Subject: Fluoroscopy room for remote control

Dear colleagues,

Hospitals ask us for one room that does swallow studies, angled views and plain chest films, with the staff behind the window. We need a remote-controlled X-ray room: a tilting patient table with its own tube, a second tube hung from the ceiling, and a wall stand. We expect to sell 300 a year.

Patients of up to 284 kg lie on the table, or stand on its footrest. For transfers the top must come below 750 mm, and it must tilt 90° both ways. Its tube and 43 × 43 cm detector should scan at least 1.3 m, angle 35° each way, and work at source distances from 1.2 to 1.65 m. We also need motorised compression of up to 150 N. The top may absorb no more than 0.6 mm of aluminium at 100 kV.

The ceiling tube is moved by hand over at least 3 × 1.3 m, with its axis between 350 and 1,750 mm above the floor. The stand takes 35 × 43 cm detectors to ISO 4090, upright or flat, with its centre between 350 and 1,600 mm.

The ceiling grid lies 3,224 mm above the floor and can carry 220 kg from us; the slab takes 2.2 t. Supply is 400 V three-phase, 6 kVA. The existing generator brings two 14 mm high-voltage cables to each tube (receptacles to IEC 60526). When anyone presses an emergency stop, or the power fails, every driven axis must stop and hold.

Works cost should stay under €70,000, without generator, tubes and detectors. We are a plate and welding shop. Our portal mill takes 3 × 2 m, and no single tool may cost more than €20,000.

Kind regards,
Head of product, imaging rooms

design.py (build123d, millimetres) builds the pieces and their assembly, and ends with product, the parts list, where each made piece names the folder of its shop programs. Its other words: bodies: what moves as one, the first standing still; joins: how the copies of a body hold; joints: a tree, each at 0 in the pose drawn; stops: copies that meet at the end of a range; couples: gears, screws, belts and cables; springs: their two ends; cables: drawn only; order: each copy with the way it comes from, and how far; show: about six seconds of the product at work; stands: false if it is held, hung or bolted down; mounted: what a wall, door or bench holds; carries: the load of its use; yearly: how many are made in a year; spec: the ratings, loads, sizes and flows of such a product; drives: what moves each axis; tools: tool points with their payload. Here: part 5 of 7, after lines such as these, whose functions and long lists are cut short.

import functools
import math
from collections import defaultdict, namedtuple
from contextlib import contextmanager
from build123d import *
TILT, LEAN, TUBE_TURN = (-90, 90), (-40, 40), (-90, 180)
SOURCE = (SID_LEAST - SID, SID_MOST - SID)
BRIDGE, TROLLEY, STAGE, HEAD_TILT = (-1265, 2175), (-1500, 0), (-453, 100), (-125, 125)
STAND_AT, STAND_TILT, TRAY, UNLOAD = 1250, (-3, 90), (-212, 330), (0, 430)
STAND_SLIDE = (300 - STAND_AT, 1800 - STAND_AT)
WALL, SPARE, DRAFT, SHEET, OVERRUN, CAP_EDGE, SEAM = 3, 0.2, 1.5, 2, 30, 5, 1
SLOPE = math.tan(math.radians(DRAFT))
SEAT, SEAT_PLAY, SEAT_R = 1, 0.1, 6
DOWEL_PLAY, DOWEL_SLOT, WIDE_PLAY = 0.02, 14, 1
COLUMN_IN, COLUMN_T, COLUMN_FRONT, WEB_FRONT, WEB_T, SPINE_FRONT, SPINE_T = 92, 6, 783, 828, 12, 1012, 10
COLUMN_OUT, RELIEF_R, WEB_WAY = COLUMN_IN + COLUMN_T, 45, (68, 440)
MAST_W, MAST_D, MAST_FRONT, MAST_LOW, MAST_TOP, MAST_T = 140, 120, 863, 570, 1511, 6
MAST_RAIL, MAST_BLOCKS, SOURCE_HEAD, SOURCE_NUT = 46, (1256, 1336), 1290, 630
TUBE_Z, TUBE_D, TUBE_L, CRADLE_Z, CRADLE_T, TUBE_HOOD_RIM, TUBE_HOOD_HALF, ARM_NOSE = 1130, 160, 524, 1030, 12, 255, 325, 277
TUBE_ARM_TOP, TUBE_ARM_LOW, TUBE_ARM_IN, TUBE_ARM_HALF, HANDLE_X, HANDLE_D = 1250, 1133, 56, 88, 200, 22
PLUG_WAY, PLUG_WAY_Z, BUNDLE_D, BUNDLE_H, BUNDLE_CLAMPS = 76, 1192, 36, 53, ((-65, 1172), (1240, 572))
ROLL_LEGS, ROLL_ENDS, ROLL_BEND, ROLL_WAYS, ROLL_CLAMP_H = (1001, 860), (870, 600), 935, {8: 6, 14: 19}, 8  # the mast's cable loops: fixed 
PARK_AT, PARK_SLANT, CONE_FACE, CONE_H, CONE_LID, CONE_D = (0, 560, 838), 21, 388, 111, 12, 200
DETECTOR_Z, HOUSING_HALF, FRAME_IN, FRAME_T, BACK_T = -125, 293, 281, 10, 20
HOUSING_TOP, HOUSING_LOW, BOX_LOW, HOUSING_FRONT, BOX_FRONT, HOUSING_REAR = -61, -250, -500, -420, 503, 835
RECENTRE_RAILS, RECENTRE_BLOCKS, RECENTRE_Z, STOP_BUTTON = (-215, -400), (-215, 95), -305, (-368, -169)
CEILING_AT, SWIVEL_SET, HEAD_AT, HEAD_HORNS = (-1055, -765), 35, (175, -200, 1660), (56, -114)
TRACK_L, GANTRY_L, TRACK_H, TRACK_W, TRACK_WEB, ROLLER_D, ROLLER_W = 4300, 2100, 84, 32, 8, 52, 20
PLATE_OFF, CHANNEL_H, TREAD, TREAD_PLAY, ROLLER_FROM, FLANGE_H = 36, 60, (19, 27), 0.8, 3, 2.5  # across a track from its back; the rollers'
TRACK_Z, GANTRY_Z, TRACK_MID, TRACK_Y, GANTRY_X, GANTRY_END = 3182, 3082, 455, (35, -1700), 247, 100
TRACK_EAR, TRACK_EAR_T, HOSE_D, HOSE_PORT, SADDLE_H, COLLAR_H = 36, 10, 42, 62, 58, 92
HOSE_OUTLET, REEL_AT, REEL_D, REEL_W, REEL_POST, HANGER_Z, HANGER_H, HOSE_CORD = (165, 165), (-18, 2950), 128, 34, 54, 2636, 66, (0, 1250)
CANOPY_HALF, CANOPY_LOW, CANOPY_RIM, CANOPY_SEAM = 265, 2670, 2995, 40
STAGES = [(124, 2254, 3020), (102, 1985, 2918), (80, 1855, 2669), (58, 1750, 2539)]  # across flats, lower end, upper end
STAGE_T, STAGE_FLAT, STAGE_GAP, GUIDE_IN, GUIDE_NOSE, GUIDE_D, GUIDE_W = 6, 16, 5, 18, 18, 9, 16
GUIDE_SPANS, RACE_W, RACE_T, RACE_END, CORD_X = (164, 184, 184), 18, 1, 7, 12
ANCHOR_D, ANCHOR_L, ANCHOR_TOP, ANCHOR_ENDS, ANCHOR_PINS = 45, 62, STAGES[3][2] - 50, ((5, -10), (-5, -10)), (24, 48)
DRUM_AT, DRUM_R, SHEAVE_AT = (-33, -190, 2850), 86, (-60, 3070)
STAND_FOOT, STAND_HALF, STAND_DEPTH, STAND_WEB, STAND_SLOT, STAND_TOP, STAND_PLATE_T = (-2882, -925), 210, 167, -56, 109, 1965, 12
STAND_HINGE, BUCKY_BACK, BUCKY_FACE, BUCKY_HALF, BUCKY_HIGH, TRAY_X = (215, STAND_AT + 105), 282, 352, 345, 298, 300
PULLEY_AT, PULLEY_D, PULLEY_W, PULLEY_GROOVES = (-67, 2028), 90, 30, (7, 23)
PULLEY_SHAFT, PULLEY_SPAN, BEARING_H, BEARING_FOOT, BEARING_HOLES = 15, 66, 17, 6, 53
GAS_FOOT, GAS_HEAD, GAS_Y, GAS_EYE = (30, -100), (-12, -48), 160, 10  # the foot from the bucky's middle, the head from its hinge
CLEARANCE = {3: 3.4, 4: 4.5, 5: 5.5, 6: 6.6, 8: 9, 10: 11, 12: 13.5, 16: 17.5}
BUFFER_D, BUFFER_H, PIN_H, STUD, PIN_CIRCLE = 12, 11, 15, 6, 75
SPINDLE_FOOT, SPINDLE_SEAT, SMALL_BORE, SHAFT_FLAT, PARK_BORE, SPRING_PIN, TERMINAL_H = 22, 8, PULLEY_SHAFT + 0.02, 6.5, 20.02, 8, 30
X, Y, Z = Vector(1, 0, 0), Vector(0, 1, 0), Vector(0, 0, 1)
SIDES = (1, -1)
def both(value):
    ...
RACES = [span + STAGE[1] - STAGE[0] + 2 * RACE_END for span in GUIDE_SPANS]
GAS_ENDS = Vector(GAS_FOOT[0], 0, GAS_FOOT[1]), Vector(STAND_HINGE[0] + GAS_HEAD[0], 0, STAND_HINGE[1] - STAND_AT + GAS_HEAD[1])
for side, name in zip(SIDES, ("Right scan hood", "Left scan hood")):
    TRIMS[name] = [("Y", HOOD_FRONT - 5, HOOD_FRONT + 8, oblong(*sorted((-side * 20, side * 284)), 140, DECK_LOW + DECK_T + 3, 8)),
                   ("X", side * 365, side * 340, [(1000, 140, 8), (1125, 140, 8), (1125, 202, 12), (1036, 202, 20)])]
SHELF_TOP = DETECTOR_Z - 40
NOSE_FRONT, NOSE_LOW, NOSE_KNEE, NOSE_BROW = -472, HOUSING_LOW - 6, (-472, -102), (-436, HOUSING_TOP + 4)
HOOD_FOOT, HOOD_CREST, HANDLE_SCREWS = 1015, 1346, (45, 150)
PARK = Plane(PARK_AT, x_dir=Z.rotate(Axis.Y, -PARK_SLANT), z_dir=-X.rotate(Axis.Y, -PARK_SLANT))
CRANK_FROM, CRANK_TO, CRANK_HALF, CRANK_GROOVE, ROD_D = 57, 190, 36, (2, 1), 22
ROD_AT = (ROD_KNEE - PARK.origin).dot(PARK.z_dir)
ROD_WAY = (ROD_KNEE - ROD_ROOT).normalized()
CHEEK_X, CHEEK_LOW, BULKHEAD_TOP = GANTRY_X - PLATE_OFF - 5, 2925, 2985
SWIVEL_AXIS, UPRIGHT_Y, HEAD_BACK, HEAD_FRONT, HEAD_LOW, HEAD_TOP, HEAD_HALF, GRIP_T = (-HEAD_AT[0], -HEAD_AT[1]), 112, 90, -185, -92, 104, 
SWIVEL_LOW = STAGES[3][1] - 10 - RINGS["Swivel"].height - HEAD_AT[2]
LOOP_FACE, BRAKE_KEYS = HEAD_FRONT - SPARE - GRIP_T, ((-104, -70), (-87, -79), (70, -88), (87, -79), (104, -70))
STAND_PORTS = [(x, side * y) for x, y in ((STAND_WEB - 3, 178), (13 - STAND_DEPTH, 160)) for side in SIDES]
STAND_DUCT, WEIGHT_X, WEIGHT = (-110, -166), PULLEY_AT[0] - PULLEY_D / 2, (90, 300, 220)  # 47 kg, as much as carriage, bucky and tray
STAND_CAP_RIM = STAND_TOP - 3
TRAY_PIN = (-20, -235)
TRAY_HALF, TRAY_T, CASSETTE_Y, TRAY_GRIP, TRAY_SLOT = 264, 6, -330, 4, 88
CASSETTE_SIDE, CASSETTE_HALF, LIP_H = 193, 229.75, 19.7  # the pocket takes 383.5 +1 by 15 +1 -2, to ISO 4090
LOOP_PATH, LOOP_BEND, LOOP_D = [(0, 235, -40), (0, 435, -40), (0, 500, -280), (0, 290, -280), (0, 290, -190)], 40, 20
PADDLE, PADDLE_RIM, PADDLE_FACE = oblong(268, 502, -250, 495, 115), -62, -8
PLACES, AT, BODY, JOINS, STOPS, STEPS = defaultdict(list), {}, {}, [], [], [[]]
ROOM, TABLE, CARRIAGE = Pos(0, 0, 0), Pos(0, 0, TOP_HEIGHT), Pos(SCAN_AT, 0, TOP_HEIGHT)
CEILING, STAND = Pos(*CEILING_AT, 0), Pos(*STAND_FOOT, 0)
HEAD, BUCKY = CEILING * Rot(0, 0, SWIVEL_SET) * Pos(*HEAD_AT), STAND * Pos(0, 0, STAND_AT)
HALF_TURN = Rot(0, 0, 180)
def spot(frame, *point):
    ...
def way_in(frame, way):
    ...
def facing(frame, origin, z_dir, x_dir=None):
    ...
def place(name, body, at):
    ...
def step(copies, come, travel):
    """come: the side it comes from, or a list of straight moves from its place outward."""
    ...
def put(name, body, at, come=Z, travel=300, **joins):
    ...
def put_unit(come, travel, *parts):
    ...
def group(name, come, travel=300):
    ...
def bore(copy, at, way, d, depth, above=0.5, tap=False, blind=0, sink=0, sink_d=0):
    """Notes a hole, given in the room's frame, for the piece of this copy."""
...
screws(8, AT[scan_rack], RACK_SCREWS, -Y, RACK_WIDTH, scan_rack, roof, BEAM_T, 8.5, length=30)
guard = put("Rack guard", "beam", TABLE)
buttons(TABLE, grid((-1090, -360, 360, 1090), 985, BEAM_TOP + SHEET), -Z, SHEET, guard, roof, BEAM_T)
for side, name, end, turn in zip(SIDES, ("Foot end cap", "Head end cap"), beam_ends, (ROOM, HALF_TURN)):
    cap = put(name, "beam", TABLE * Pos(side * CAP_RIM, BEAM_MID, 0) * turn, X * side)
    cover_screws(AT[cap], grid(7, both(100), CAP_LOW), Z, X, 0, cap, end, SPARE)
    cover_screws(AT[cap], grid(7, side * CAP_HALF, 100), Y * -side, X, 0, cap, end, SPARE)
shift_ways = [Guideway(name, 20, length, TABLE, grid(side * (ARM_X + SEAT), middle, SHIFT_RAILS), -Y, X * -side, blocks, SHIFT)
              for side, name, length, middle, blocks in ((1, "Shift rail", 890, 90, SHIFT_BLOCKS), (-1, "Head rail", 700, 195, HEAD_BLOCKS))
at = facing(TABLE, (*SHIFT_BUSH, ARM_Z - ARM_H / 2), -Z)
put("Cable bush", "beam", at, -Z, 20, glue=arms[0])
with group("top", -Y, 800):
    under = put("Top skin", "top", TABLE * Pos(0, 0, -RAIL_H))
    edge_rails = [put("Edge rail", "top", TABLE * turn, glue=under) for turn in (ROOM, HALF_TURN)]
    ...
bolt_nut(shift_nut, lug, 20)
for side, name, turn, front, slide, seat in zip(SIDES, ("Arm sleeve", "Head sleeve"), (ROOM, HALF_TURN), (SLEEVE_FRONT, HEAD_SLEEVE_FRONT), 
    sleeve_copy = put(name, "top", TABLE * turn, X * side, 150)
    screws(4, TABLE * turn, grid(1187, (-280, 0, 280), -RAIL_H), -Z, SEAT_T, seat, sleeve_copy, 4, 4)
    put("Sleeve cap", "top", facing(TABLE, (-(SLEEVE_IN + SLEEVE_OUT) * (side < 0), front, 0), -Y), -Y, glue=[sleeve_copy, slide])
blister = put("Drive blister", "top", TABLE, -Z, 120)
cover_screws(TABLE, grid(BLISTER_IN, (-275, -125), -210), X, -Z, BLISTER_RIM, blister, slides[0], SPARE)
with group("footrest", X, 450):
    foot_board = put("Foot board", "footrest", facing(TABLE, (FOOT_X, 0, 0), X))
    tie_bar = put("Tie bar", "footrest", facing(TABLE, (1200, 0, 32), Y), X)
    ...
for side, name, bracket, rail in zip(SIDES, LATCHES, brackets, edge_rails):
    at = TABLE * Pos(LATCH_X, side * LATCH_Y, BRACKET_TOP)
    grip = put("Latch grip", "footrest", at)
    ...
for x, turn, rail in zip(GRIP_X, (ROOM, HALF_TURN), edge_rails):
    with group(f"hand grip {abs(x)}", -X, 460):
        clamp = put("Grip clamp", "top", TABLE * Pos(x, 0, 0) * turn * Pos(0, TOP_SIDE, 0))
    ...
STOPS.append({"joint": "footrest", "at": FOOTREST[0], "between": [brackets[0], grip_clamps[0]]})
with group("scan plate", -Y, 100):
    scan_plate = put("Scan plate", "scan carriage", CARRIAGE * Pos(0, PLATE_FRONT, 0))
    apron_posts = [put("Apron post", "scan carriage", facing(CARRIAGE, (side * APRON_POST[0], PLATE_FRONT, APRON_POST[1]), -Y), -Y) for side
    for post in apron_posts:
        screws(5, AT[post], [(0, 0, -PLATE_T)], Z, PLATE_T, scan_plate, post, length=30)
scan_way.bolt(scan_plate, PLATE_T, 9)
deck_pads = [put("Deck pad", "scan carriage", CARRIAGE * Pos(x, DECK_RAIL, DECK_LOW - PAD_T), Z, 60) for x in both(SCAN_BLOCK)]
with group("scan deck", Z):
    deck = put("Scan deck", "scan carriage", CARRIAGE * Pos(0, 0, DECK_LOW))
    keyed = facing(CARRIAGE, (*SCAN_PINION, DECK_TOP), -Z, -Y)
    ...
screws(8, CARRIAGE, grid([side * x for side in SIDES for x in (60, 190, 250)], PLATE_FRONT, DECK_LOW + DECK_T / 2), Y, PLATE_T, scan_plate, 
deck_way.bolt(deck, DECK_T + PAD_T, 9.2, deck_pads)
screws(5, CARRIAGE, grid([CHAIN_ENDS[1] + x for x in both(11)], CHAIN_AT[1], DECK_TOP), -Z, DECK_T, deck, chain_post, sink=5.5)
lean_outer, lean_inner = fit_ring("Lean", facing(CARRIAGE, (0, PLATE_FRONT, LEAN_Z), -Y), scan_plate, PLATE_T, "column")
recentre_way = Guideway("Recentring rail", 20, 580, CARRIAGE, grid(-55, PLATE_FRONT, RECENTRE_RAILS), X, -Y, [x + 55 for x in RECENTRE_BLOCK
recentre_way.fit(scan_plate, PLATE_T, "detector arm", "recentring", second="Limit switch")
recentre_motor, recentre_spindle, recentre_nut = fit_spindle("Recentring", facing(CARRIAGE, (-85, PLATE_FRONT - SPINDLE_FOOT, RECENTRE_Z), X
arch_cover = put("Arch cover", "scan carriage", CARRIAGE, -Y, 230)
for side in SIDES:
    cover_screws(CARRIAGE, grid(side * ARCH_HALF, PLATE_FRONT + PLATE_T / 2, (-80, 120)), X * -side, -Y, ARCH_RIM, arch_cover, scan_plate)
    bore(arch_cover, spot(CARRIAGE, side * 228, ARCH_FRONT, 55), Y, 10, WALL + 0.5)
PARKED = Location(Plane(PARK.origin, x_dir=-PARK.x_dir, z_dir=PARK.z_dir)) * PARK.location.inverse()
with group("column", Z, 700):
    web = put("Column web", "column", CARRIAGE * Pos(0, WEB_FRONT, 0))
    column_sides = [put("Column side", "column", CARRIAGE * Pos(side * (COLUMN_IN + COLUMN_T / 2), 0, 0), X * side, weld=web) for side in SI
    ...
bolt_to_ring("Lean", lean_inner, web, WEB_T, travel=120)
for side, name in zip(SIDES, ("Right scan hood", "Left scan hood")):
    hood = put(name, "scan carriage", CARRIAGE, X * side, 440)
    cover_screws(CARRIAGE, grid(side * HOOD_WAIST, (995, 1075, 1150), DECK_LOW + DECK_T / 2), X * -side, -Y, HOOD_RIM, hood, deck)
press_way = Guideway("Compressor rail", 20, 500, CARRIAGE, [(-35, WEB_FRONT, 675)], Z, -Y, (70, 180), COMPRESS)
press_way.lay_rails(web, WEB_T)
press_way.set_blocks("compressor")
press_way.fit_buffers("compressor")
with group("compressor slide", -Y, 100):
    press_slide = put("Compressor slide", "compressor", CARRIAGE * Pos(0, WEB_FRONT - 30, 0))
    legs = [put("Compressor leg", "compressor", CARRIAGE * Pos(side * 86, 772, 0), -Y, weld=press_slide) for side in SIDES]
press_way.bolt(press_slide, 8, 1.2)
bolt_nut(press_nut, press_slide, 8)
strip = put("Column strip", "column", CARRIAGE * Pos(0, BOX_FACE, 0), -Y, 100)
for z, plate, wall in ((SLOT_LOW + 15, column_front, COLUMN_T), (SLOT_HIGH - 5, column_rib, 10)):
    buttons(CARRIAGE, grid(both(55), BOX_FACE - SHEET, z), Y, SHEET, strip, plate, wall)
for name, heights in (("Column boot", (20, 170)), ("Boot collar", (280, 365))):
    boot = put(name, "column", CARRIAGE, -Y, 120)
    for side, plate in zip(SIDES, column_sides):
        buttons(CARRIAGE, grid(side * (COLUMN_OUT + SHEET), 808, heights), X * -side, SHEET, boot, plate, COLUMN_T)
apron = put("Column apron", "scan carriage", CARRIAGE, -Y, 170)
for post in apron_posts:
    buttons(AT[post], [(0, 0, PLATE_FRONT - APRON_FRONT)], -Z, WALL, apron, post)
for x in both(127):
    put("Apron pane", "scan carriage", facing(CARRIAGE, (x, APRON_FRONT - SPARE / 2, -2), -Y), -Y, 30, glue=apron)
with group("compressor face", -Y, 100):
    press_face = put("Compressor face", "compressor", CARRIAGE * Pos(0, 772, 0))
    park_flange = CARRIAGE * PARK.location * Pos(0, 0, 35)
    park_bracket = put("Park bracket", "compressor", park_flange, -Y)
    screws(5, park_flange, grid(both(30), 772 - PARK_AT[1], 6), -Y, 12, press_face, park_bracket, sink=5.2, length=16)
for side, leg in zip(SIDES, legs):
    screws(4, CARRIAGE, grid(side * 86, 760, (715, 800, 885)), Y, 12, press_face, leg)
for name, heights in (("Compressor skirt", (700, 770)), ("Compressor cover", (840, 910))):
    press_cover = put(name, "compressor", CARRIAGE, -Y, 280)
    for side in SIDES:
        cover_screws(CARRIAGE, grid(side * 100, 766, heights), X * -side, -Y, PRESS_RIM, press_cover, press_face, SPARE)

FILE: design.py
park_motor, park_shaft = fit_inline_gearmotor("Parking", park_flange, park_bracket, "compressor arm", 5, 65)
put("Hinge boss", "compressor", CARRIAGE * PARK.location, -Y, 240, glue=press_cover)
crank_at = CARRIAGE * PARKED * Plane(PARK_AT, x_dir=ROD_WAY, z_dir=PARK.z_dir).location
with group("compressor arm", PARK.z_dir, 60):
    crank = put("Park crank", "compressor arm", crank_at)
    bore(crank, spot(crank_at, 0, 0, CRANK_FROM), way_in(crank_at, Z), PARK_BORE, 33, blind=33)
    bore(crank, spot(crank_at, 48, 0, ROD_AT), way_in(crank_at, -X), ROD_D + 0.1, 73, blind=73)
    cone_rod = put("Cone rod", "compressor arm", CARRIAGE * PARKED, way_in(crank_at, X), 100)
    set_screw(crank_at, (0, -ROD_D / 2, ROD_AT), Y, crank, CRANK_HALF - ROD_D / 2)
    cone_lid = put("Cone lid", "compressor arm", CARRIAGE * PARKED * Pos(0, 0, CONE_FACE + CONE_H), way_in(PARKED, -Z), 100)
    screws(5, CARRIAGE * PARKED, grid(0, (120, 165), CONE_FACE + CONE_H), Z, CONE_LID, cone_lid, cone_rod)
    cone = put("Compression cone", "compressor arm", CARRIAGE * PARKED * Pos(0, 0, CONE_FACE), way_in(PARKED, -Z), 100, glue=cone_lid)
spring_pin(70, crank_at, (0, 0, CRANK_FROM + 16), Y, 2 * CRANK_HALF, crank, park_shaft)

# ---------------------------------------------------------------- mast, tube arm and tube
MAST_REAR, MAST_MID = MAST_FRONT + MAST_D, MAST_LOW + 450
mast_way = Guideway("Mast rail", 20, 900, CARRIAGE, grid(both(MAST_RAIL), MAST_REAR - SEAT, MAST_MID), Z, Y, [z - MAST_MID for z in MAST_BLOCKS], (-SOURCE[1], -SOURCE[0]))
mast_way.set_blocks("column", threaded=False)
mast_way.bolt(spine, SPINE_T, 5.2)
at = facing(CARRIAGE, (0, SPINE_FRONT - 15, SOURCE_HEAD), -Z, Y)
mast_motor, mast_spindle, mast_nut = put_unit(Z, 880, ("Mast motor", "column", at), ("Mast spindle", "mast spindle", at), ("Mast nut", "mast", at * Pos(0, 0, SOURCE_HEAD - SOURCE_NUT)))
screws(5, at, grid(31, both(36), 102), -X, 6, mast_motor, spine, SPINE_T)
with group("mast", Z, 850):
    mast = put("Mast", "mast", CARRIAGE)
    mast_lid = put("Mast lid", "mast", CARRIAGE * Pos(0, 0, MAST_TOP), weld=mast)
    mast_way.lay_rails(mast, MAST_T, seated=True)
    bore(mast, spot(CARRIAGE, 0, MAST_FRONT, PLUG_WAY_Z), Y, PLUG_WAY, MAST_T + 0.5)  # way for the cables with their plugs
    for side in SIDES:
        screw_in("Loop clamp", CARRIAGE, (side * MAST_W / 2, ROLL_LEGS[1] + max(ROLL_WAYS.values()), ROLL_ENDS[1]), X * side, mast, MAST_T, 8, x_dir=Z * -side)
screws(4, AT[mast_nut], grid(12, both(14), both(10)), -X, 26, mast_nut, mast, MAST_T, 7)
mast_way.fit_buffers("source distance", -1, [Y * 200])
with group("shroud", Z, 1200):
    shroud_back = put("Shroud back", "column", CARRIAGE)
    shroud_sides = [put("Shroud side", "column", CARRIAGE * Pos(side * (COLUMN_OUT + SHEET / 2), 0, 0), X * side, weld=shroud_back) for side in SIDES]
for side, skin, plate in zip(SIDES, shroud_sides, column_sides):
    buttons(CARRIAGE, [(side * (COLUMN_OUT + SHEET), y, z) for y, z in ((808, 420), (808, 975), (1070, 1340), (1375, 440))], X * -side, SHEET, skin, plate, COLUMN_T)
with group("tube arm", -Y, 200):
    root = put("Arm root", "mast", CARRIAGE * Pos(0, MAST_FRONT, 0))
    cheeks = [put("Arm cheek", "mast", CARRIAGE * Pos(side * (TUBE_ARM_IN + 4), 0, 0), -Y, weld=root) for side in SIDES]
    nose = put("Arm nose", "mast", CARRIAGE * Pos(0, ARM_NOSE, 0), -Y, weld=cheeks)
screws(6, CARRIAGE, grid(both(28), MAST_FRONT - 12, (1256, 1304, 1352, 1400)), Y, 12, root, mast, MAST_T, 2)
turn_at = facing(CARRIAGE, (0, ARM_NOSE, TUBE_Z), -Y)
turn_outer, turn_inner = fit_ring("Turn", turn_at, nose, 12, "tube")
pins = stop_pins("tube turn", turn_at, TUBE_TURN, 225, nose, 12)
with group("cradle", -Y, 100):
    cradle_back = put("Cradle back", "tube", CARRIAGE * Pos(0, TUBE_HOOD_RIM, 0))
    cradle = put("Cradle plate", "tube", CARRIAGE * Pos(0, 0, CRADLE_Z), -Y)
    screws(6, CARRIAGE, grid((-215, -110, 110, 215), TUBE_HOOD_RIM, CRADLE_Z + CRADLE_T / 2), -Y, 10, cradle_back, cradle)
    for x in both(225):
        gusset = put("Cradle gusset", "tube", CARRIAGE * Pos(x, 0, 0))
        screws(6, CARRIAGE, grid(x, TUBE_HOOD_RIM, (1070, 1180)), -Y, 10, cradle_back, gusset)
        screws(6, CARRIAGE, grid(x, (120, 205), CRADLE_Z), Z, CRADLE_T, cradle, gusset, sink=6.5)
    stop_pins("tube turn", turn_at, TUBE_TURN, 225, pins, 12, cradle_back, 10)
bolt_to_ring("Turn", turn_inner, cradle_back, 10)
table_tube = put("Table tube", "tube", CARRIAGE * Pos(0, 0, TUBE_Z), Z)
screws(6, CARRIAGE, grid(both(48), both(32), CRADLE_Z), Z, CRADLE_T, cradle, table_tube, sink=6.5)
collimator = put("Table collimator", "tube", CARRIAGE * Pos(0, 0, CRADLE_Z), -Z, 100)
screws(6, CARRIAGE, grid(both(112), both(22), CRADLE_Z - 8), Z, 8, collimator, cradle, CRADLE_T)
tube_hood = put("Tube hood", "tube", CARRIAGE, -Y, 460)
cover_screws(CARRIAGE, grid(both(250), TUBE_HOOD_RIM - 5, HOOD_CREST), -Z, -Y, TUBE_HOOD_RIM, tube_hood, cradle_back)
cover_screws(CARRIAGE, grid(both(270), TUBE_HOOD_RIM - 5, HOOD_FOOT), Z, -Y, TUBE_HOOD_RIM, tube_hood, cradle_back)
for side in SIDES:
    for y in HANDLE_SCREWS:
        bore(tube_hood, spot(CARRIAGE, side * HANDLE_X, y, HOOD_FOOT), Z, 18, 14)
        put("Handle spacer", "tube", CARRIAGE * Pos(side * HANDLE_X, y, CRADLE_Z - 26), -Z, 50)
    handle = put("Tube handle", "tube", CARRIAGE * Pos(side * HANDLE_X, 0, CRADLE_Z - 26 - HANDLE_D / 2), -Z, 100)
    screws(6, AT[handle], grid(0, HANDLE_SCREWS, -HANDLE_D / 2), Z, HANDLE_D + 26, handle, cradle, CRADLE_T)
for side, name, cheek in zip(SIDES, ("Right arm cover", "Left arm cover"), cheeks):
    cover = put(name, "mast", CARRIAGE, X * side, 100)
    cover_screws(CARRIAGE, grid(side * (TUBE_ARM_IN + 4), (390 - 10 * side, 710 + 10 * side), TUBE_ARM_TOP), -Z, X * side, 0, cover, cheek)
mast_cap = put("Mast cap", "mast", CARRIAGE, Z, 120)
buttons(CARRIAGE, grid(both(35), (892, 952), MAST_TOP + 8 + WALL), -Z, WALL, mast_cap, mast_lid, 8)

# ---------------------------------------------------------------- detector arm
detector_back = put("Detector back", "detector arm", CARRIAGE * Pos(0, HOUSING_REAR, 0), -Y, 100)
recentre_way.bolt(detector_back, BACK_T)
bolt_nut(recentre_nut, detector_back, BACK_T)
with group("detector housing", -Y, 1500):
    detector_shelf = put("Detector shelf", "detector arm", CARRIAGE * Pos(0, 0, SHELF_TOP))
    frames = [put(name, "detector arm", CARRIAGE * Pos(side * (FRAME_IN + FRAME_T / 2), 0, 0), X * side) for side, name in zip(SIDES, ("Right frame", "Left frame"))]
    for side, frame in zip(SIDES, frames):
        screws(4, CARRIAGE, grid(side * (FRAME_IN + FRAME_T), (-200, 250, 700), SHELF_TOP - 4), X * -side, FRAME_T, frame, detector_shelf, sink=4.5)
    detector = put("Flat detector", "detector arm", CARRIAGE * Pos(0, 0, SHELF_TOP))
    screws(5, CARRIAGE, grid(both(205), both(205), SHELF_TOP - 8), Z, 8, detector_shelf, detector)
    chamber = put("Exposure chamber", "detector arm", CARRIAGE * Pos(0, 0, DETECTOR_Z))
    scatter = put("Scatter grid", "detector arm", CARRIAGE * Pos(0, 0, DETECTOR_Z + 8))
    screws(4, CARRIAGE, grid(both(228), both(228), DETECTOR_Z + 12), -Z, 12, [scatter, chamber], detector)
    spare = put("Scatter grid", "detector arm", CARRIAGE * Pos(0, 500, SHELF_TOP))  # the second grid lies parked, without its changer
    screws(4, AT[spare], grid(both(228), both(228), 4), -Z, 4, spare, detector_shelf, 8)
    table_keys = fit_switchgear("Key controller", facing(CARRIAGE, (FRAME_IN, -270, -210), -X, -Z), frames[0], FRAME_T)
    housing_lid = put("Housing lid", "detector arm", CARRIAGE * Pos(0, 0, HOUSING_TOP))
    nose_bar = put("Nose bar", "detector arm", CARRIAGE * Pos(0, HOUSING_FRONT, -240), -Y)
    for side, frame in zip(SIDES, frames):
        x = side * (FRAME_IN + FRAME_T / 2)
        buttons(CARRIAGE, grid(x, (-360, 80, 530), HOUSING_TOP + SHEET), -Z, SHEET, housing_lid, frame)
        screws(4, CARRIAGE, [(x, HOUSING_FRONT - 15, -216)], Y, 15, nose_bar, frame, length=25)
for side, frame in zip(SIDES, frames):
    screws(6, CARRIAGE, grid(side * (FRAME_IN + FRAME_T), HOUSING_REAR - BACK_T / 2, [RECENTRE_Z + z for k in (60, 84, 108) for z in both(k)]), X * -side, FRAME_T, frame, detector_back, sink=6.2, length=16)
pan = put("Housing pan", "detector arm", CARRIAGE, -Z, 280)
for side, name, frame in zip(SIDES, ("Right panel", "Left panel"), frames):
    x = side * (FRAME_IN + FRAME_T / 2)
    buttons(CARRIAGE, [*grid(x, (-340, 200), HOUSING_LOW - SHEET), (x, 680, BOX_LOW - SHEET)], Z, SHEET, pan, frame)
    panel = put(name, "detector arm", CARRIAGE * Pos(side * (HOUSING_HALF - SHEET / 2), 0, 0), X * side, 100)
    buttons(CARRIAGE, [(side * HOUSING_HALF, y, z) for y, z in ((-385, -76), (-385, -236), (230, -76), (805, -80), (805, -465), (530, -465))], X * -side, SHEET, panel, frame, FRAME_T)
    # One of the two stop buttons is free at either end of the scan and the tilt
    put("Button collar", "detector arm", facing(CARRIAGE, (side * HOUSING_HALF, *STOP_BUTTON), X * side), X * side, 50)
    screw_in("Stop button", CARRIAGE, (side * (FRAME_IN + FRAME_T), *STOP_BUTTON), X * side, frame, FRAME_T, 60, SHEET + 3)
housing_nose = put("Housing nose", "detector arm", CARRIAGE, -Y, 100)
for side in SIDES:
    cover_screws(CARRIAGE, [(side * (HOUSING_HALF + 3), HOUSING_FRONT - 7.5, -233)], X * -side, -Y, HOUSING_FRONT, housing_nose, nose_bar, SPARE)
brow = Vector(0, *NOSE_BROW) - Vector(0, *NOSE_KNEE)
put("Keypad", "detector arm", facing(CARRIAGE, Vector(0, *NOSE_KNEE) + brow * 0.48, X.cross(brow).normalized()) * Pos(0, 0, SPARE), -Y, 60, glue=housing_nose)

# ---------------------------------------------------------------- ceiling unit
GANTRY_MID, TRUCK_WHEELS, TROLLEY_WHEELS = GANTRY_END - GANTRY_L / 2, 300, (-370, 30)
GANTRY_TOP, STAGE_NAMES = GANTRY_Z + TRACK_H / 2, ("First", "Second", "Third", "Fourth")
STAGE_BODIES, STAGE_JOINTS = ("trolley", "second stage", "third stage", "fourth stage"), ("telescope", "telescope middle", "telescope end")
ceiling_rails = [put("Ceiling rail", "room", CEILING * Pos(TRACK_MID, y, TRACK_Z) * turn, -Z, 100) for y, turn in zip(TRACK_Y, (HALF_TURN, ROOM))]

for rail in ceiling_rails:
    bolt_places = [facing(AT[rail], (x, -14, TRACK_H / 2 - TRACK_EAR_T), -Z) for x in range(-2000, 2001, 800)]
    for at in bolt_places:
        bore(rail, at.position, Z, CLEARANCE[10], TRACK_EAR_T + 0.5)
    anchors = anchors + step([place("Ceiling bolt", "room", at) for at in bolt_places], -Z, 30)


def track_stops(joint, rail, rollers, travel, along):
    for roller, at, side in zip(rollers, travel, (-1, 1)):
        own = spot(AT[rail].inverse(), *(AT[roller].position + along * (at + side * (ROLLER_D / 2 + 15))))
        STOPS.append({"joint": joint, "at": at, "between": [roller, screw_in("Track stop", AT[rail], (own.X, TRACK_WEB, 0), Y, rail, TRACK_WEB, 30)]})


def guide_rollers(k, z):
    """Four rollers, screwed from outside into the flats of a stage; they run on the races in the stage around it."""
    return [screw_in("Guide roller", CEILING, out * (STAGES[k][0] / 2) + Z * z, out, stages[0], STAGE_T, 20, x_dir=Z.cross(out)) for out in (X, Y, -X, -Y)]


# Bridge and trolley are each guided by one rail, and float on the other
truck_wheels, trolley_wheels = [], []
with group("bridge", X, 4000):
    bridge_rails = [put("Bridge rail", "bridge", CEILING * Pos(side * GANTRY_X, GANTRY_MID, GANTRY_Z) * Rot(0, 0, side * 90), X * side) for side in SIDES]
    for side, y, turn in zip(SIDES, TRACK_Y, (HALF_TURN, ROOM)):
        truck = put("Bridge truck", "bridge", CEILING * Pos(0, y - side * PLATE_OFF, GANTRY_TOP) * turn)
        for rail, x in zip(bridge_rails, (GANTRY_X - 13.5, 13.5 - GANTRY_X)):
            screws(8, CEILING, grid(x, [y - side * (PLATE_OFF + v) for v in (32, 62)], GANTRY_TOP + 10), -Z, 10, truck, rail, (TRACK_H - CHANNEL_H) / 2)
        truck_wheels.append(fit_wheels(grid(both(TRUCK_WHEELS), y - side * PLATE_OFF, TRACK_Z), Y * side, truck, side > 0))
    bridge_saddle = screw_in("Hose saddle", CEILING, (120, TRACK_Y[1] + PLATE_OFF + 47, GANTRY_TOP + 10), Z, truck, 10)
ceiling_saddle = screw_in("Hose saddle", AT[ceiling_rails[1]], (120, 0, 0), -Y, ceiling_rails[1], TRACK_WEB, x_dir=Z)  # at the middle of the bridge's travel
track_stops("bridge", ceiling_rails[1], truck_wheels[1][0], BRIDGE, X)
with group("trolley", Y, 520):
    bulkheads = [put("Trolley bulkhead", "trolley", CEILING * turn * Pos(0, STAGES[0][0] / 2 + 5, 0), Y * side) for side, turn in zip(SIDES, (ROOM, HALF_TURN))]
    trolley_cheeks = [put("Trolley cheek", "trolley", CEILING * Pos(side * CHEEK_X, 0, 0), weld=bulkheads) for side in SIDES]
    for side, cheek in zip(SIDES, trolley_cheeks):
        trolley_wheels.append(fit_wheels(grid(side * (CHEEK_X + 5), TROLLEY_WHEELS, GANTRY_Z), X * side, cheek, side > 0))
    with group("telescope", -Z, 500):
        stages = [put("Fourth stage", STAGE_BODIES[3], CEILING * Pos(0, 0, STAGES[3][1]))]
        flange = put("Swivel flange", STAGE_BODIES[3], CEILING * Pos(0, 0, STAGES[3][1] - 10), -Z, weld=stages[0])
        with group("rope anchor", Z, 130):
            rope_anchor = put("Rope anchor", STAGE_BODIES[3], CEILING * Pos(0, 0, ANCHOR_TOP))
            rope_ends = [screw_in("Hoist terminal", AT[rope_anchor], (*end, 0), Z, rope_anchor) for end in ANCHOR_ENDS]
        # The third stage shuts the dowels in: they can move 1.5, and still fill both walls
        points = grid(0, -STAGES[3][0] / 2, [-z for z in ANCHOR_PINS])
        load_dowel, safety_dowel = dowels(65, AT[rope_anchor], points, Y, rope_anchor, (STAGES[3][0] + 65) / 2)
        dowel_holes([load_dowel], stages[0])
        dowel_holes([safety_dowel], stages[0], play=WIDE_PLAY / 2)
        for k in (2, 1, 0):
            (flats, low, _), top = STAGES[k], STAGES[k + 1][2]
            if k < 2:
                rope_ends.insert(0, screw_in("Cord terminal", CEILING, (CORD_X, (STAGE_T - STAGES[k + 1][0]) / 2, top), Z, stages[0]))
            rows = (top - GUIDE_IN - GUIDE_SPANS[k], top - GUIDE_IN)
            pistons = [guide_rollers(k + 1, z)[0] for z in rows]
            with group(f"{STAGE_NAMES[k].lower()} stage", Z, top - low + 10):
                stages.insert(0, put(f"{STAGE_NAMES[k]} stage", STAGE_BODIES[k], CEILING * Pos(0, 0, low)))
                for out in (X, Y, -X, -Y):
                    at = facing(CEILING, out * (flats / 2 - STAGE_T + RACE_T) + Z * ((sum(rows) + sum(STAGE)) / 2), -out, Z) * Pos(0, -RACE_W / 2, 0)
                    put(f"Race strip {RACES[k]}", STAGE_BODIES[k], at, [-out * 3, -Z * 800], glue=stages[0])
            for at, side, row, piston in zip(STAGE, (-1, 1), rows, pistons):
                stop = set_screw(CEILING, (flats / 2 - 10, 0, row + at + side * (GUIDE_NOSE / 2 + 3)), -X, stages[0], 10, length=10, proud=10 - STAGE_T)
                STOPS.append({"joint": STAGE_JOINTS[k], "at": at, "between": [piston, stop]})
            if k < 2:
                put(f"{STAGE_NAMES[k]} collar", STAGE_BODIES[k], CEILING * Pos(0, 0, low), Z, 1000, glue=stages[0])
    for side, bulkhead in zip(SIDES, bulkheads):
        screws(4, CEILING, grid(both(12), side * (STAGES[0][0] / 2 + 10), (2720, 2820, 2920)), Y * -side, 10, bulkhead, stages[0], STAGE_T, 3.5)
    sheaves = put("Sheave block", "trolley", CEILING * Pos(0, *SHEAVE_AT), -Y, 100)
    screws(6, CEILING, grid(both(20), -STAGES[0][0] / 2 - 18, (2950, 2973)), Y, 8, sheaves, bulkheads[1], 10)
    at = facing(CEILING, DRUM_AT, X, -Z)
    balancer, drum = put_unit(-Y, 150, ("Balancer", "trolley", at), ("Balancer drum", "balancer drum", at))
    screws(8, at, grid(both(115), 110, (-110, -20)), Y, 8, balancer, bulkheads[1], 10, length=20)
    trolley_saddle = screw_in("Hose saddle", CEILING, (145, STAGES[0][0] / 2 + 10, 2870), Y, bulkheads[0], 10, x_dir=Z)
    trolley_driver = fit_switchgear("Motor driver", facing(CEILING, (-60, STAGES[0][0] / 2 + 10, 2850), Y), bulkheads[0], 10)
track_stops("trolley", bridge_rails[1], trolley_wheels[1][0], TROLLEY, Y)
for side, name, bulkhead in zip(SIDES, ("Canopy rear", "Canopy front"), bulkheads):
    canopy = put(name, "trolley", CEILING, Y * side, 600)
    for across in SIDES:
        cover_screws(CEILING, grid(across * CANOPY_HALF, side * (STAGES[0][0] / 2 + 5), (2790, 2890)), X * -across, -Z, CANOPY_RIM, canopy, bulkhead)
    if side > 0:
        put("Hose grommet", "trolley", facing(CEILING, (*HOSE_OUTLET, CANOPY_LOW), -Z), -Z, 40, glue=canopy)
bore(canopy, spot(CEILING, CANOPY_HALF, *REEL_AT), -X, 22, 2 * WALL)
at, REEL_MOUTH = facing(CEILING, (CHEEK_X + 5, *REEL_AT), X), Vector(CHEEK_X + 5 + REEL_POST + REEL_W / 2, REEL_AT[0] + REEL_D / 2, REEL_AT[1])
tapped(trolley_cheeks[0], at.position, -X, 10, 10, 10)
hose_reel, hose_hanger = put_unit(X, 80, ("Hose reel", "trolley", at), ("Hose hanger", "hose hanger", CEILING * Pos(REEL_MOUTH.X, REEL_MOUTH.Y, HANGER_Z) * Rot(0, 0, 120)))
# The swivel's detents lie square to the room; between them its brake holds
swivel_at = facing(CEILING, (0, 0, STAGES[3][1] - 10), -Z)
swivel_outer, swivel_inner = fit_ring("Swivel", swivel_at, flange, 10, "swivel", turned_by=-SWIVEL_SET)
with group("swivel arm", -Z, 100):
    swivel_arm = put("Swivel arm", "swivel", HEAD * Pos(0, 0, SWIVEL_LOW))
    upright = put("Swivel upright", "swivel", HEAD * Pos(0, UPRIGHT_Y, 0), way_in(HEAD, -Y), weld=swivel_arm)
bolt_to_ring("Swivel", swivel_inner, swivel_arm, 12)
hose_collar = screw_in("Hose collar", HEAD, (20, 150, SWIVEL_LOW), Z, swivel_arm, 12, x_dir=Vector(4, 3, 0))
nod_at, forward, down = facing(HEAD, (0, UPRIGHT_Y, 0), -Y), way_in(HEAD, -Y), -Z
nod_outer, nod_inner = fit_ring("Brake", nod_at, upright, 12, "head")
pins = stop_pins("head tilt", nod_at, HEAD_TILT, 90, upright, 12)
with group("head cradle", forward, 100):
    head_back = put("Head back", "head", HEAD * Pos(0, HEAD_BACK, 0))
    head_cradle = put("Head cradle", "head", HEAD * Pos(0, 0, HEAD_LOW), forward)
    screws(6, HEAD, grid((-55, -20, 20, 55), HEAD_BACK, HEAD_LOW + 6), -Y, 10, head_back, head_cradle)
    stop_pins("head tilt", nod_at, HEAD_TILT, 90, pins, 12, head_back, 10)
bolt_to_ring("Brake", nod_inner, head_back, 10, 5.2)
head_tube = put("Head tube", "head", HEAD, forward, 300)
screws(6, HEAD, grid(both(48), both(32), HEAD_LOW), Z, 12, head_cradle, head_tube, sink=6.5)
head_collimator = put("Head collimator", "head", HEAD * Pos(0, 0, HEAD_LOW), down, 100)
screws(6, HEAD, grid(both(18), (-95, -138), HEAD_LOW + 12), -Z, 12, head_cradle, head_collimator, 8)
filter_frame = put("Filter frame", "head", HEAD * Pos(0, 0, HEAD_LOW - 168), down, 100)
for side in SIDES:
    rail = put("Filter rail", "head", HEAD * Pos(side * 84, 0, HEAD_LOW - 168), down, 100)
    screws(4, AT[rail], grid(0, (-80, 50), -26), Z, 66, [rail, filter_frame], head_collimator, sink=4.5)
head_cover = put("Head cover", "head", HEAD, forward, 300)
cover_screws(HEAD, grid(both(55), HEAD_BACK - 5, HEAD_TOP), -Z, -Y, HEAD_BACK, head_cover, head_back, SPARE)
hose_inlet = facing(HEAD, (0, HEAD_HORNS[1], HEAD_TOP - (HEAD_BACK - HEAD_HORNS[1]) * SLOPE + 2 * SPARE), (Z - Y * SLOPE).normalized())
bore(head_cover, hose_inlet.position, way_in(hose_inlet, -Z), HOSE_PORT, WALL + 1)
put("Hose grommet", "head", hose_inlet, Z, 40, glue=head_cover)
for point in grid(both(HEAD_HALF), (-155, -65), both(68)):  # vents
    bore(head_cover, spot(HEAD, *point), way_in(HEAD, X * -math.copysign(1, point[0])), 5, 12)
loop = put("Loop handle", "head", facing(HEAD, (0, LOOP_FACE + GRIP_T, 0), -Y), forward, 100)
screws(6, HEAD, grid(both(30), LOOP_FACE, HEAD_LOW + 6), Y, GRIP_T + SPARE + WALL, [loop, head_cover], head_cradle, sink=7, length=30)
for copy in (loop, head_cover):
    bore(copy, spot(HEAD, 0, LOOP_FACE, 50), way_in(HEAD, Y), 12, GRIP_T + WALL + 1)  # for the display's lead
put("Display", "head", AT[loop] * Pos(0, 0, GRIP_T), forward, 50, glue=loop)
for x, z in BRAKE_KEYS:
    screw_in("Brake key", AT[loop], (x, z, GRIP_T), Z, loop, GRIP_T)
    if abs(x) < 100:
        bore(head_cover, spot(HEAD, x, HEAD_FRONT, z), way_in(HEAD, Y), 5, 8)  # for its lead

# ---------------------------------------------------------------- wall stand
STAND_MID, HEAD_TOP_Z = 1052, STAND_TOP + STAND_PLATE_T
with group("stand column", X, 300):
    stand_column = put("Stand column", "room", STAND)
    stand_foot = put("Stand foot", "room", STAND, -Z)
    screws(6, STAND, [(*port, 0) for port in STAND_PORTS], Z, STAND_PLATE_T, stand_foot, stand_column, sink=6.5)
for point in grid(-22, both(135), STAND_PLATE_T) + grid(-STAND_DEPTH - 25, both(90), STAND_PLATE_T):
    bore(stand_foot, spot(STAND, *point), -Z, 9, STAND_PLATE_T + 0.5)  # for the floor's M8 anchors
stand_way = Guideway("Stand rail", 20, 1800, STAND, grid(STAND_WEB, both(70), STAND_MID), Z, X, [STAND_AT - STAND_MID + z for z in both(85)], STAND_SLIDE)
stand_way.fit(stand_column, 6, "stand carriage", "stand slide", second="Limit switch")
WEIGHT_AT = (WEIGHT_X, 0, 860)
with group("counterweight", Z, 1260):
    weight = put("Counterweight", "counterweight", STAND * Pos(*WEIGHT_AT))
    weight_ends = [screw_in("Rope terminal", AT[weight], (0, y, WEIGHT[2] / 2), Z, weight) for y in both(8)]

with group("stand carriage", X, 100):
    stand_slide = put("Stand slide", "stand carriage", BUCKY * Pos(STAND_WEB + 30, 0, 0))
    stand_arms = [put("Stand arm", "stand carriage", BUCKY * Pos(0, side * STAND_SLOT, 0), X, weld=stand_slide) for side in SIDES]
    paddle_bracket = put("Paddle bracket", "stand carriage", BUCKY, Y, weld=stand_arms[0])
    slide_ends = [screw_in("Rope terminal", BUCKY, (STAND_WEB + 35, y, 160), Z, stand_slide) for y in both(8)]
stand_way.bolt(stand_slide, 10, 5.2)
for point in grid(STAND_WEB + 40, both(60), both(30)):
    bore(stand_slide, spot(BUCKY, *point), -X, 11, 10.5)  # for holding it on the mill
with group("stand drive", Z, 150):
    stand_head = put("Stand head", "room", STAND * Pos(0, 0, STAND_TOP))
    # The pulley runs between two bearings of its own, and the gearmotor only turns it
    near, far = (STAND * Pos(PULLEY_AT[0], 0, PULLEY_AT[1]) * facing(turn, (0, PULLEY_SPAN / 2 + 12, 0), -Y) for turn in (ROOM, HALF_TURN))
    pulley_brackets = [put("Pulley bracket", "room", near)]
    stand_motor, stand_shaft = fit_inline_gearmotor("Stand", near, pulley_brackets[0], "stand pulley", 4, 46)
    fit_flange_bearing(pulley_brackets[0])
    pulley = put("Rope pulley", "stand pulley", near * Pos(0, 0, 12 + (PULLEY_SPAN - PULLEY_W) / 2), -Y, 60)
    set_screw(AT[pulley], (0, SHAFT_FLAT, PULLEY_W / 2), -Y, pulley, PULLEY_D / 2 + 2 - SHAFT_FLAT)
    with group("far bearing", -Y, 40):
        pulley_brackets.append(put("Pulley bracket", "room", far))
        fit_flange_bearing(pulley_brackets[1])
    for bracket in pulley_brackets:
        screws(5, AT[bracket], grid(both(28), STAND_TOP - PULLEY_AT[1], 6), Y, STAND_PLATE_T, stand_head, bracket, sink=5.2, length=16)
    stand_driver = fit_switchgear("Motor driver", STAND * Pos(-85, -92, HEAD_TOP_Z) * Rot(0, 0, -90), stand_head, STAND_PLATE_T)
screw_in("Stand inlet", STAND, (-STAND_DEPTH, 0, 100), -X, stand_column, 4)
screws(6, STAND, [(*port, HEAD_TOP_Z) for port in STAND_PORTS], -Z, STAND_PLATE_T, stand_head, stand_column, length=25)
stand_strip = put("Stand strip", "room", STAND, X, 320)
buttons(STAND, grid(0, both(70), STAND_PLATE_T / 2), -X, 3, stand_strip, stand_foot)
stand_cap = put("Stand cap", "room", STAND, Z, 150)
at = facing(STAND, (3.7 + SPARE, 0, STAND_CAP_RIM), (X + Z * SLOPE).normalized(), Y)
cap_panel = put("Cap panel", "room", at, X, 30, glue=stand_cap)
buttons(at, grid(both(70), HEAD_TOP_Z - STAND_PLATE_T / 2 - STAND_CAP_RIM, SHEET), -Z, SHEET + 6.5 + SPARE, [cap_panel, stand_cap, stand_strip], stand_head)
cover_screws(STAND, grid(-STAND_DEPTH - 3.7, both(100), HEAD_TOP_Z - STAND_PLATE_T / 2), X, Z, STAND_CAP_RIM, stand_cap, stand_head, SPARE)
paddle_back = put("Paddle back", "stand carriage", BUCKY * Pos(PADDLE_RIM, 0, 0), X, 100)
screws(6, BUCKY, grid(PADDLE_RIM - 4, (310, 380), both(25)), X, 4, paddle_bracket, paddle_back, 8)
paddle = put("Paddle cover", "stand carriage", BUCKY, X, 100)
cover_screws(BUCKY, grid(PADDLE_RIM + 4, PADDLE[1][0], (-90, 120, 330)), -Y, X, PADDLE_RIM, paddle, paddle_back, SPARE)
ears, bucky_rings, gas_springs = [], [], []
for side, stand_arm in zip(SIDES, stand_arms):
    at = facing(STAND, (STAND_HINGE[0], side * (STAND_SLOT + 3), STAND_HINGE[1]), Y * side)
    bucky_rings.append(fit_ring("Brake", at, stand_arm, 6, "bucky"))
    pins = stop_pins("stand tilt", at, STAND_TILT, 180, stand_arm, 6) if side < 0 else []
    with group(f"ear {len(ears) + 1}", Y * side, 60):
        ears.append(put("Bucky ear", "bucky", STAND * Pos(STAND_HINGE[0], side * (STAND_SLOT + 30), STAND_HINGE[1])))
        if pins:
            stop_pins("stand tilt", at, STAND_TILT, 180, pins, 6, ears[-1], 10)
    bolt_to_ring("Brake", bucky_rings[-1][1], ears[-1], 10)
    # Two gas springs carry the bucky's weight about its hinge to within 6 N m
    studs = [facing(BUCKY, end + Y * (side * y), Y * side) for end, y in zip(GAS_ENDS, (STAND_SLOT + 3, STAND_SLOT + 35))]
    for at, plate, wall in zip(studs, (stand_arm, ears[-1]), (6, 10)):
        tapped(plate, at.position, Y * -side, 8, 0, wall)
    at = facing(BUCKY, GAS_ENDS[0] + Y * (side * GAS_Y), (GAS_ENDS[1] - GAS_ENDS[0]).normalized(), Y)
    gas_springs.append(put_unit(Y * side, 15, ("Gas spring", "stand carriage", at), ("Foot stud", "stand carriage", studs[0]), ("Head stud", "bucky", studs[1]))[0])
with group("bucky back", X, 100):
    bucky_back = put("Bucky back", "bucky", BUCKY * Pos(BUCKY_BACK, 0, 0))
    stand_keys = fit_switchgear("Key controller", facing(BUCKY, (BUCKY_BACK, 230, 120), -X, -Y), bucky_back, 8)
    tray_pad = put("Tray pad", "bucky", facing(BUCKY, (BUCKY_BACK + 8, -290, 235), X), X, 20, glue=bucky_back)
    for side in SIDES:
        guide = put("Tray guide", "bucky", BUCKY * Pos(TRAY_X, 0, side * TRAY_HALF) * Rot(90 - side * 90, 0, 0), X)
        screws(4, BUCKY, grid(BUCKY_BACK, (-210, 0, 210), side * (TRAY_HALF + 7)), X, 8, bucky_back, guide, length=16)
        grip = put("Patient grip", "bucky", BUCKY * Pos(BUCKY_BACK - LOOP_D / 2, 0, 0) * Rot(0, 0, 90 - side * 90), -X)
        screws(6, BUCKY, [(BUCKY_BACK - LOOP_D, side * y, z) for y, z in ((255, -40), (310, -40), (290, -212))], X, LOOP_D, grip, bucky_back, 8, length=30)
for side, ear in zip(SIDES, ears):
    screws(5, BUCKY, grid(BUCKY_BACK + 8, side * (STAND_SLOT + 30), [STAND_HINGE[1] - STAND_AT + z for z in (-58, 0, 58)]), -X, 8, bucky_back, ear)
with group("tray", -Y, 360):
    tray = put("Tray", "tray", BUCKY * Pos(TRAY_X, 0, 0))
    for y, z in ((-638, TRAY_SLOT - 10), (-638, TRAY_SLOT + 4), (-610, TRAY_SLOT - 13), (-634, 172)):
        for point in grid(TRAY_X + TRAY_T, y, [TRAY_GRIP + v for v in both(z)]):
            bore(tray, spot(BUCKY, *point), -X, 6, TRAY_T + 0.5)
    for side in SIDES:
        with group(f"cassette clamp {side + 2}", X, 60):
            holder = put("Cassette clamp", "tray", facing(BUCKY, (TRAY_X + TRAY_T, CASSETTE_Y + side * CASSETTE_SIDE, 0), Y * side, X))
            lip_felt = put("Lip felt", "tray", facing(AT[holder], (LIP_H, 0, -8.5), -X, -Y), -X, 30, glue=holder)
        screws(4, AT[holder], grid(4, both(160), 11), -X, 4, holder, tray, TRAY_T)
        ledge_pin = screw_in("End buffer", BUCKY, (TRAY_X + TRAY_T, CASSETTE_Y + side * 100, -CASSETTE_HALF - BUFFER_D / 2), X, tray, TRAY_T)
    cassette = put("Portable detector", "portable detector", facing(BUCKY, (TRAY_X + TRAY_T, CASSETTE_Y, 0), X), Z, UNLOAD[1])
    STOPS.append({"joint": "unload", "at": 0, "between": [cassette, ledge_pin]})
    tray_handle = put("Tray handle", "tray", facing(BUCKY, (TRAY_X + TRAY_T, 0, 0), X), X)
    screws(4, BUCKY, grid(TRAY_X, -672, (-215, -100, 100, 215)), X, TRAY_T, tray, tray_handle, length=16)
pin = screw_in("Stop pin", BUCKY, (TRAY_X, *TRAY_PIN), -X, tray, TRAY_T, 30)
STOPS += [{"joint": "tray", "at": at, "between": [pin, bucky_back]} for at in TRAY]
with group("bucky front", X, 120):
    bucky_front = put("Bucky front", "bucky", BUCKY)
    stand_grid = put("Scatter grid", "bucky", facing(BUCKY, (BUCKY_FACE - WALL, 0, 0), -X), -X, glue=bucky_front)
    put("Exposure chamber", "bucky", facing(BUCKY, (BUCKY_FACE - WALL - 4, 0, 0), -X), -X, glue=stand_grid)
cover_screws(BUCKY, grid(BUCKY_BACK + 4, both(150), 6 - BUCKY_HIGH), Z, X, BUCKY_BACK, bucky_front, bucky_back)
cover_screws(BUCKY, grid(BUCKY_BACK + 4, BUCKY_HALF, (-120, 200)), -Y, X, BUCKY_BACK, bucky_front, bucky_back)
flank = (Y + X * SLOPE).normalized()
STAND_KEYS = facing(BUCKY, Vector(BUCKY_BACK + 36, BUCKY_HALF - 36 * SLOPE, 135) + flank * (SPARE / 2), flank, Z)
put("Keypad", "bucky", STAND_KEYS, Y, 30, glue=bucky_front)
bore(bucky_front, spot(STAND_KEYS, -100, 0, 0), way_in(BUCKY, -flank), 5, WALL + 1)  # for its lead
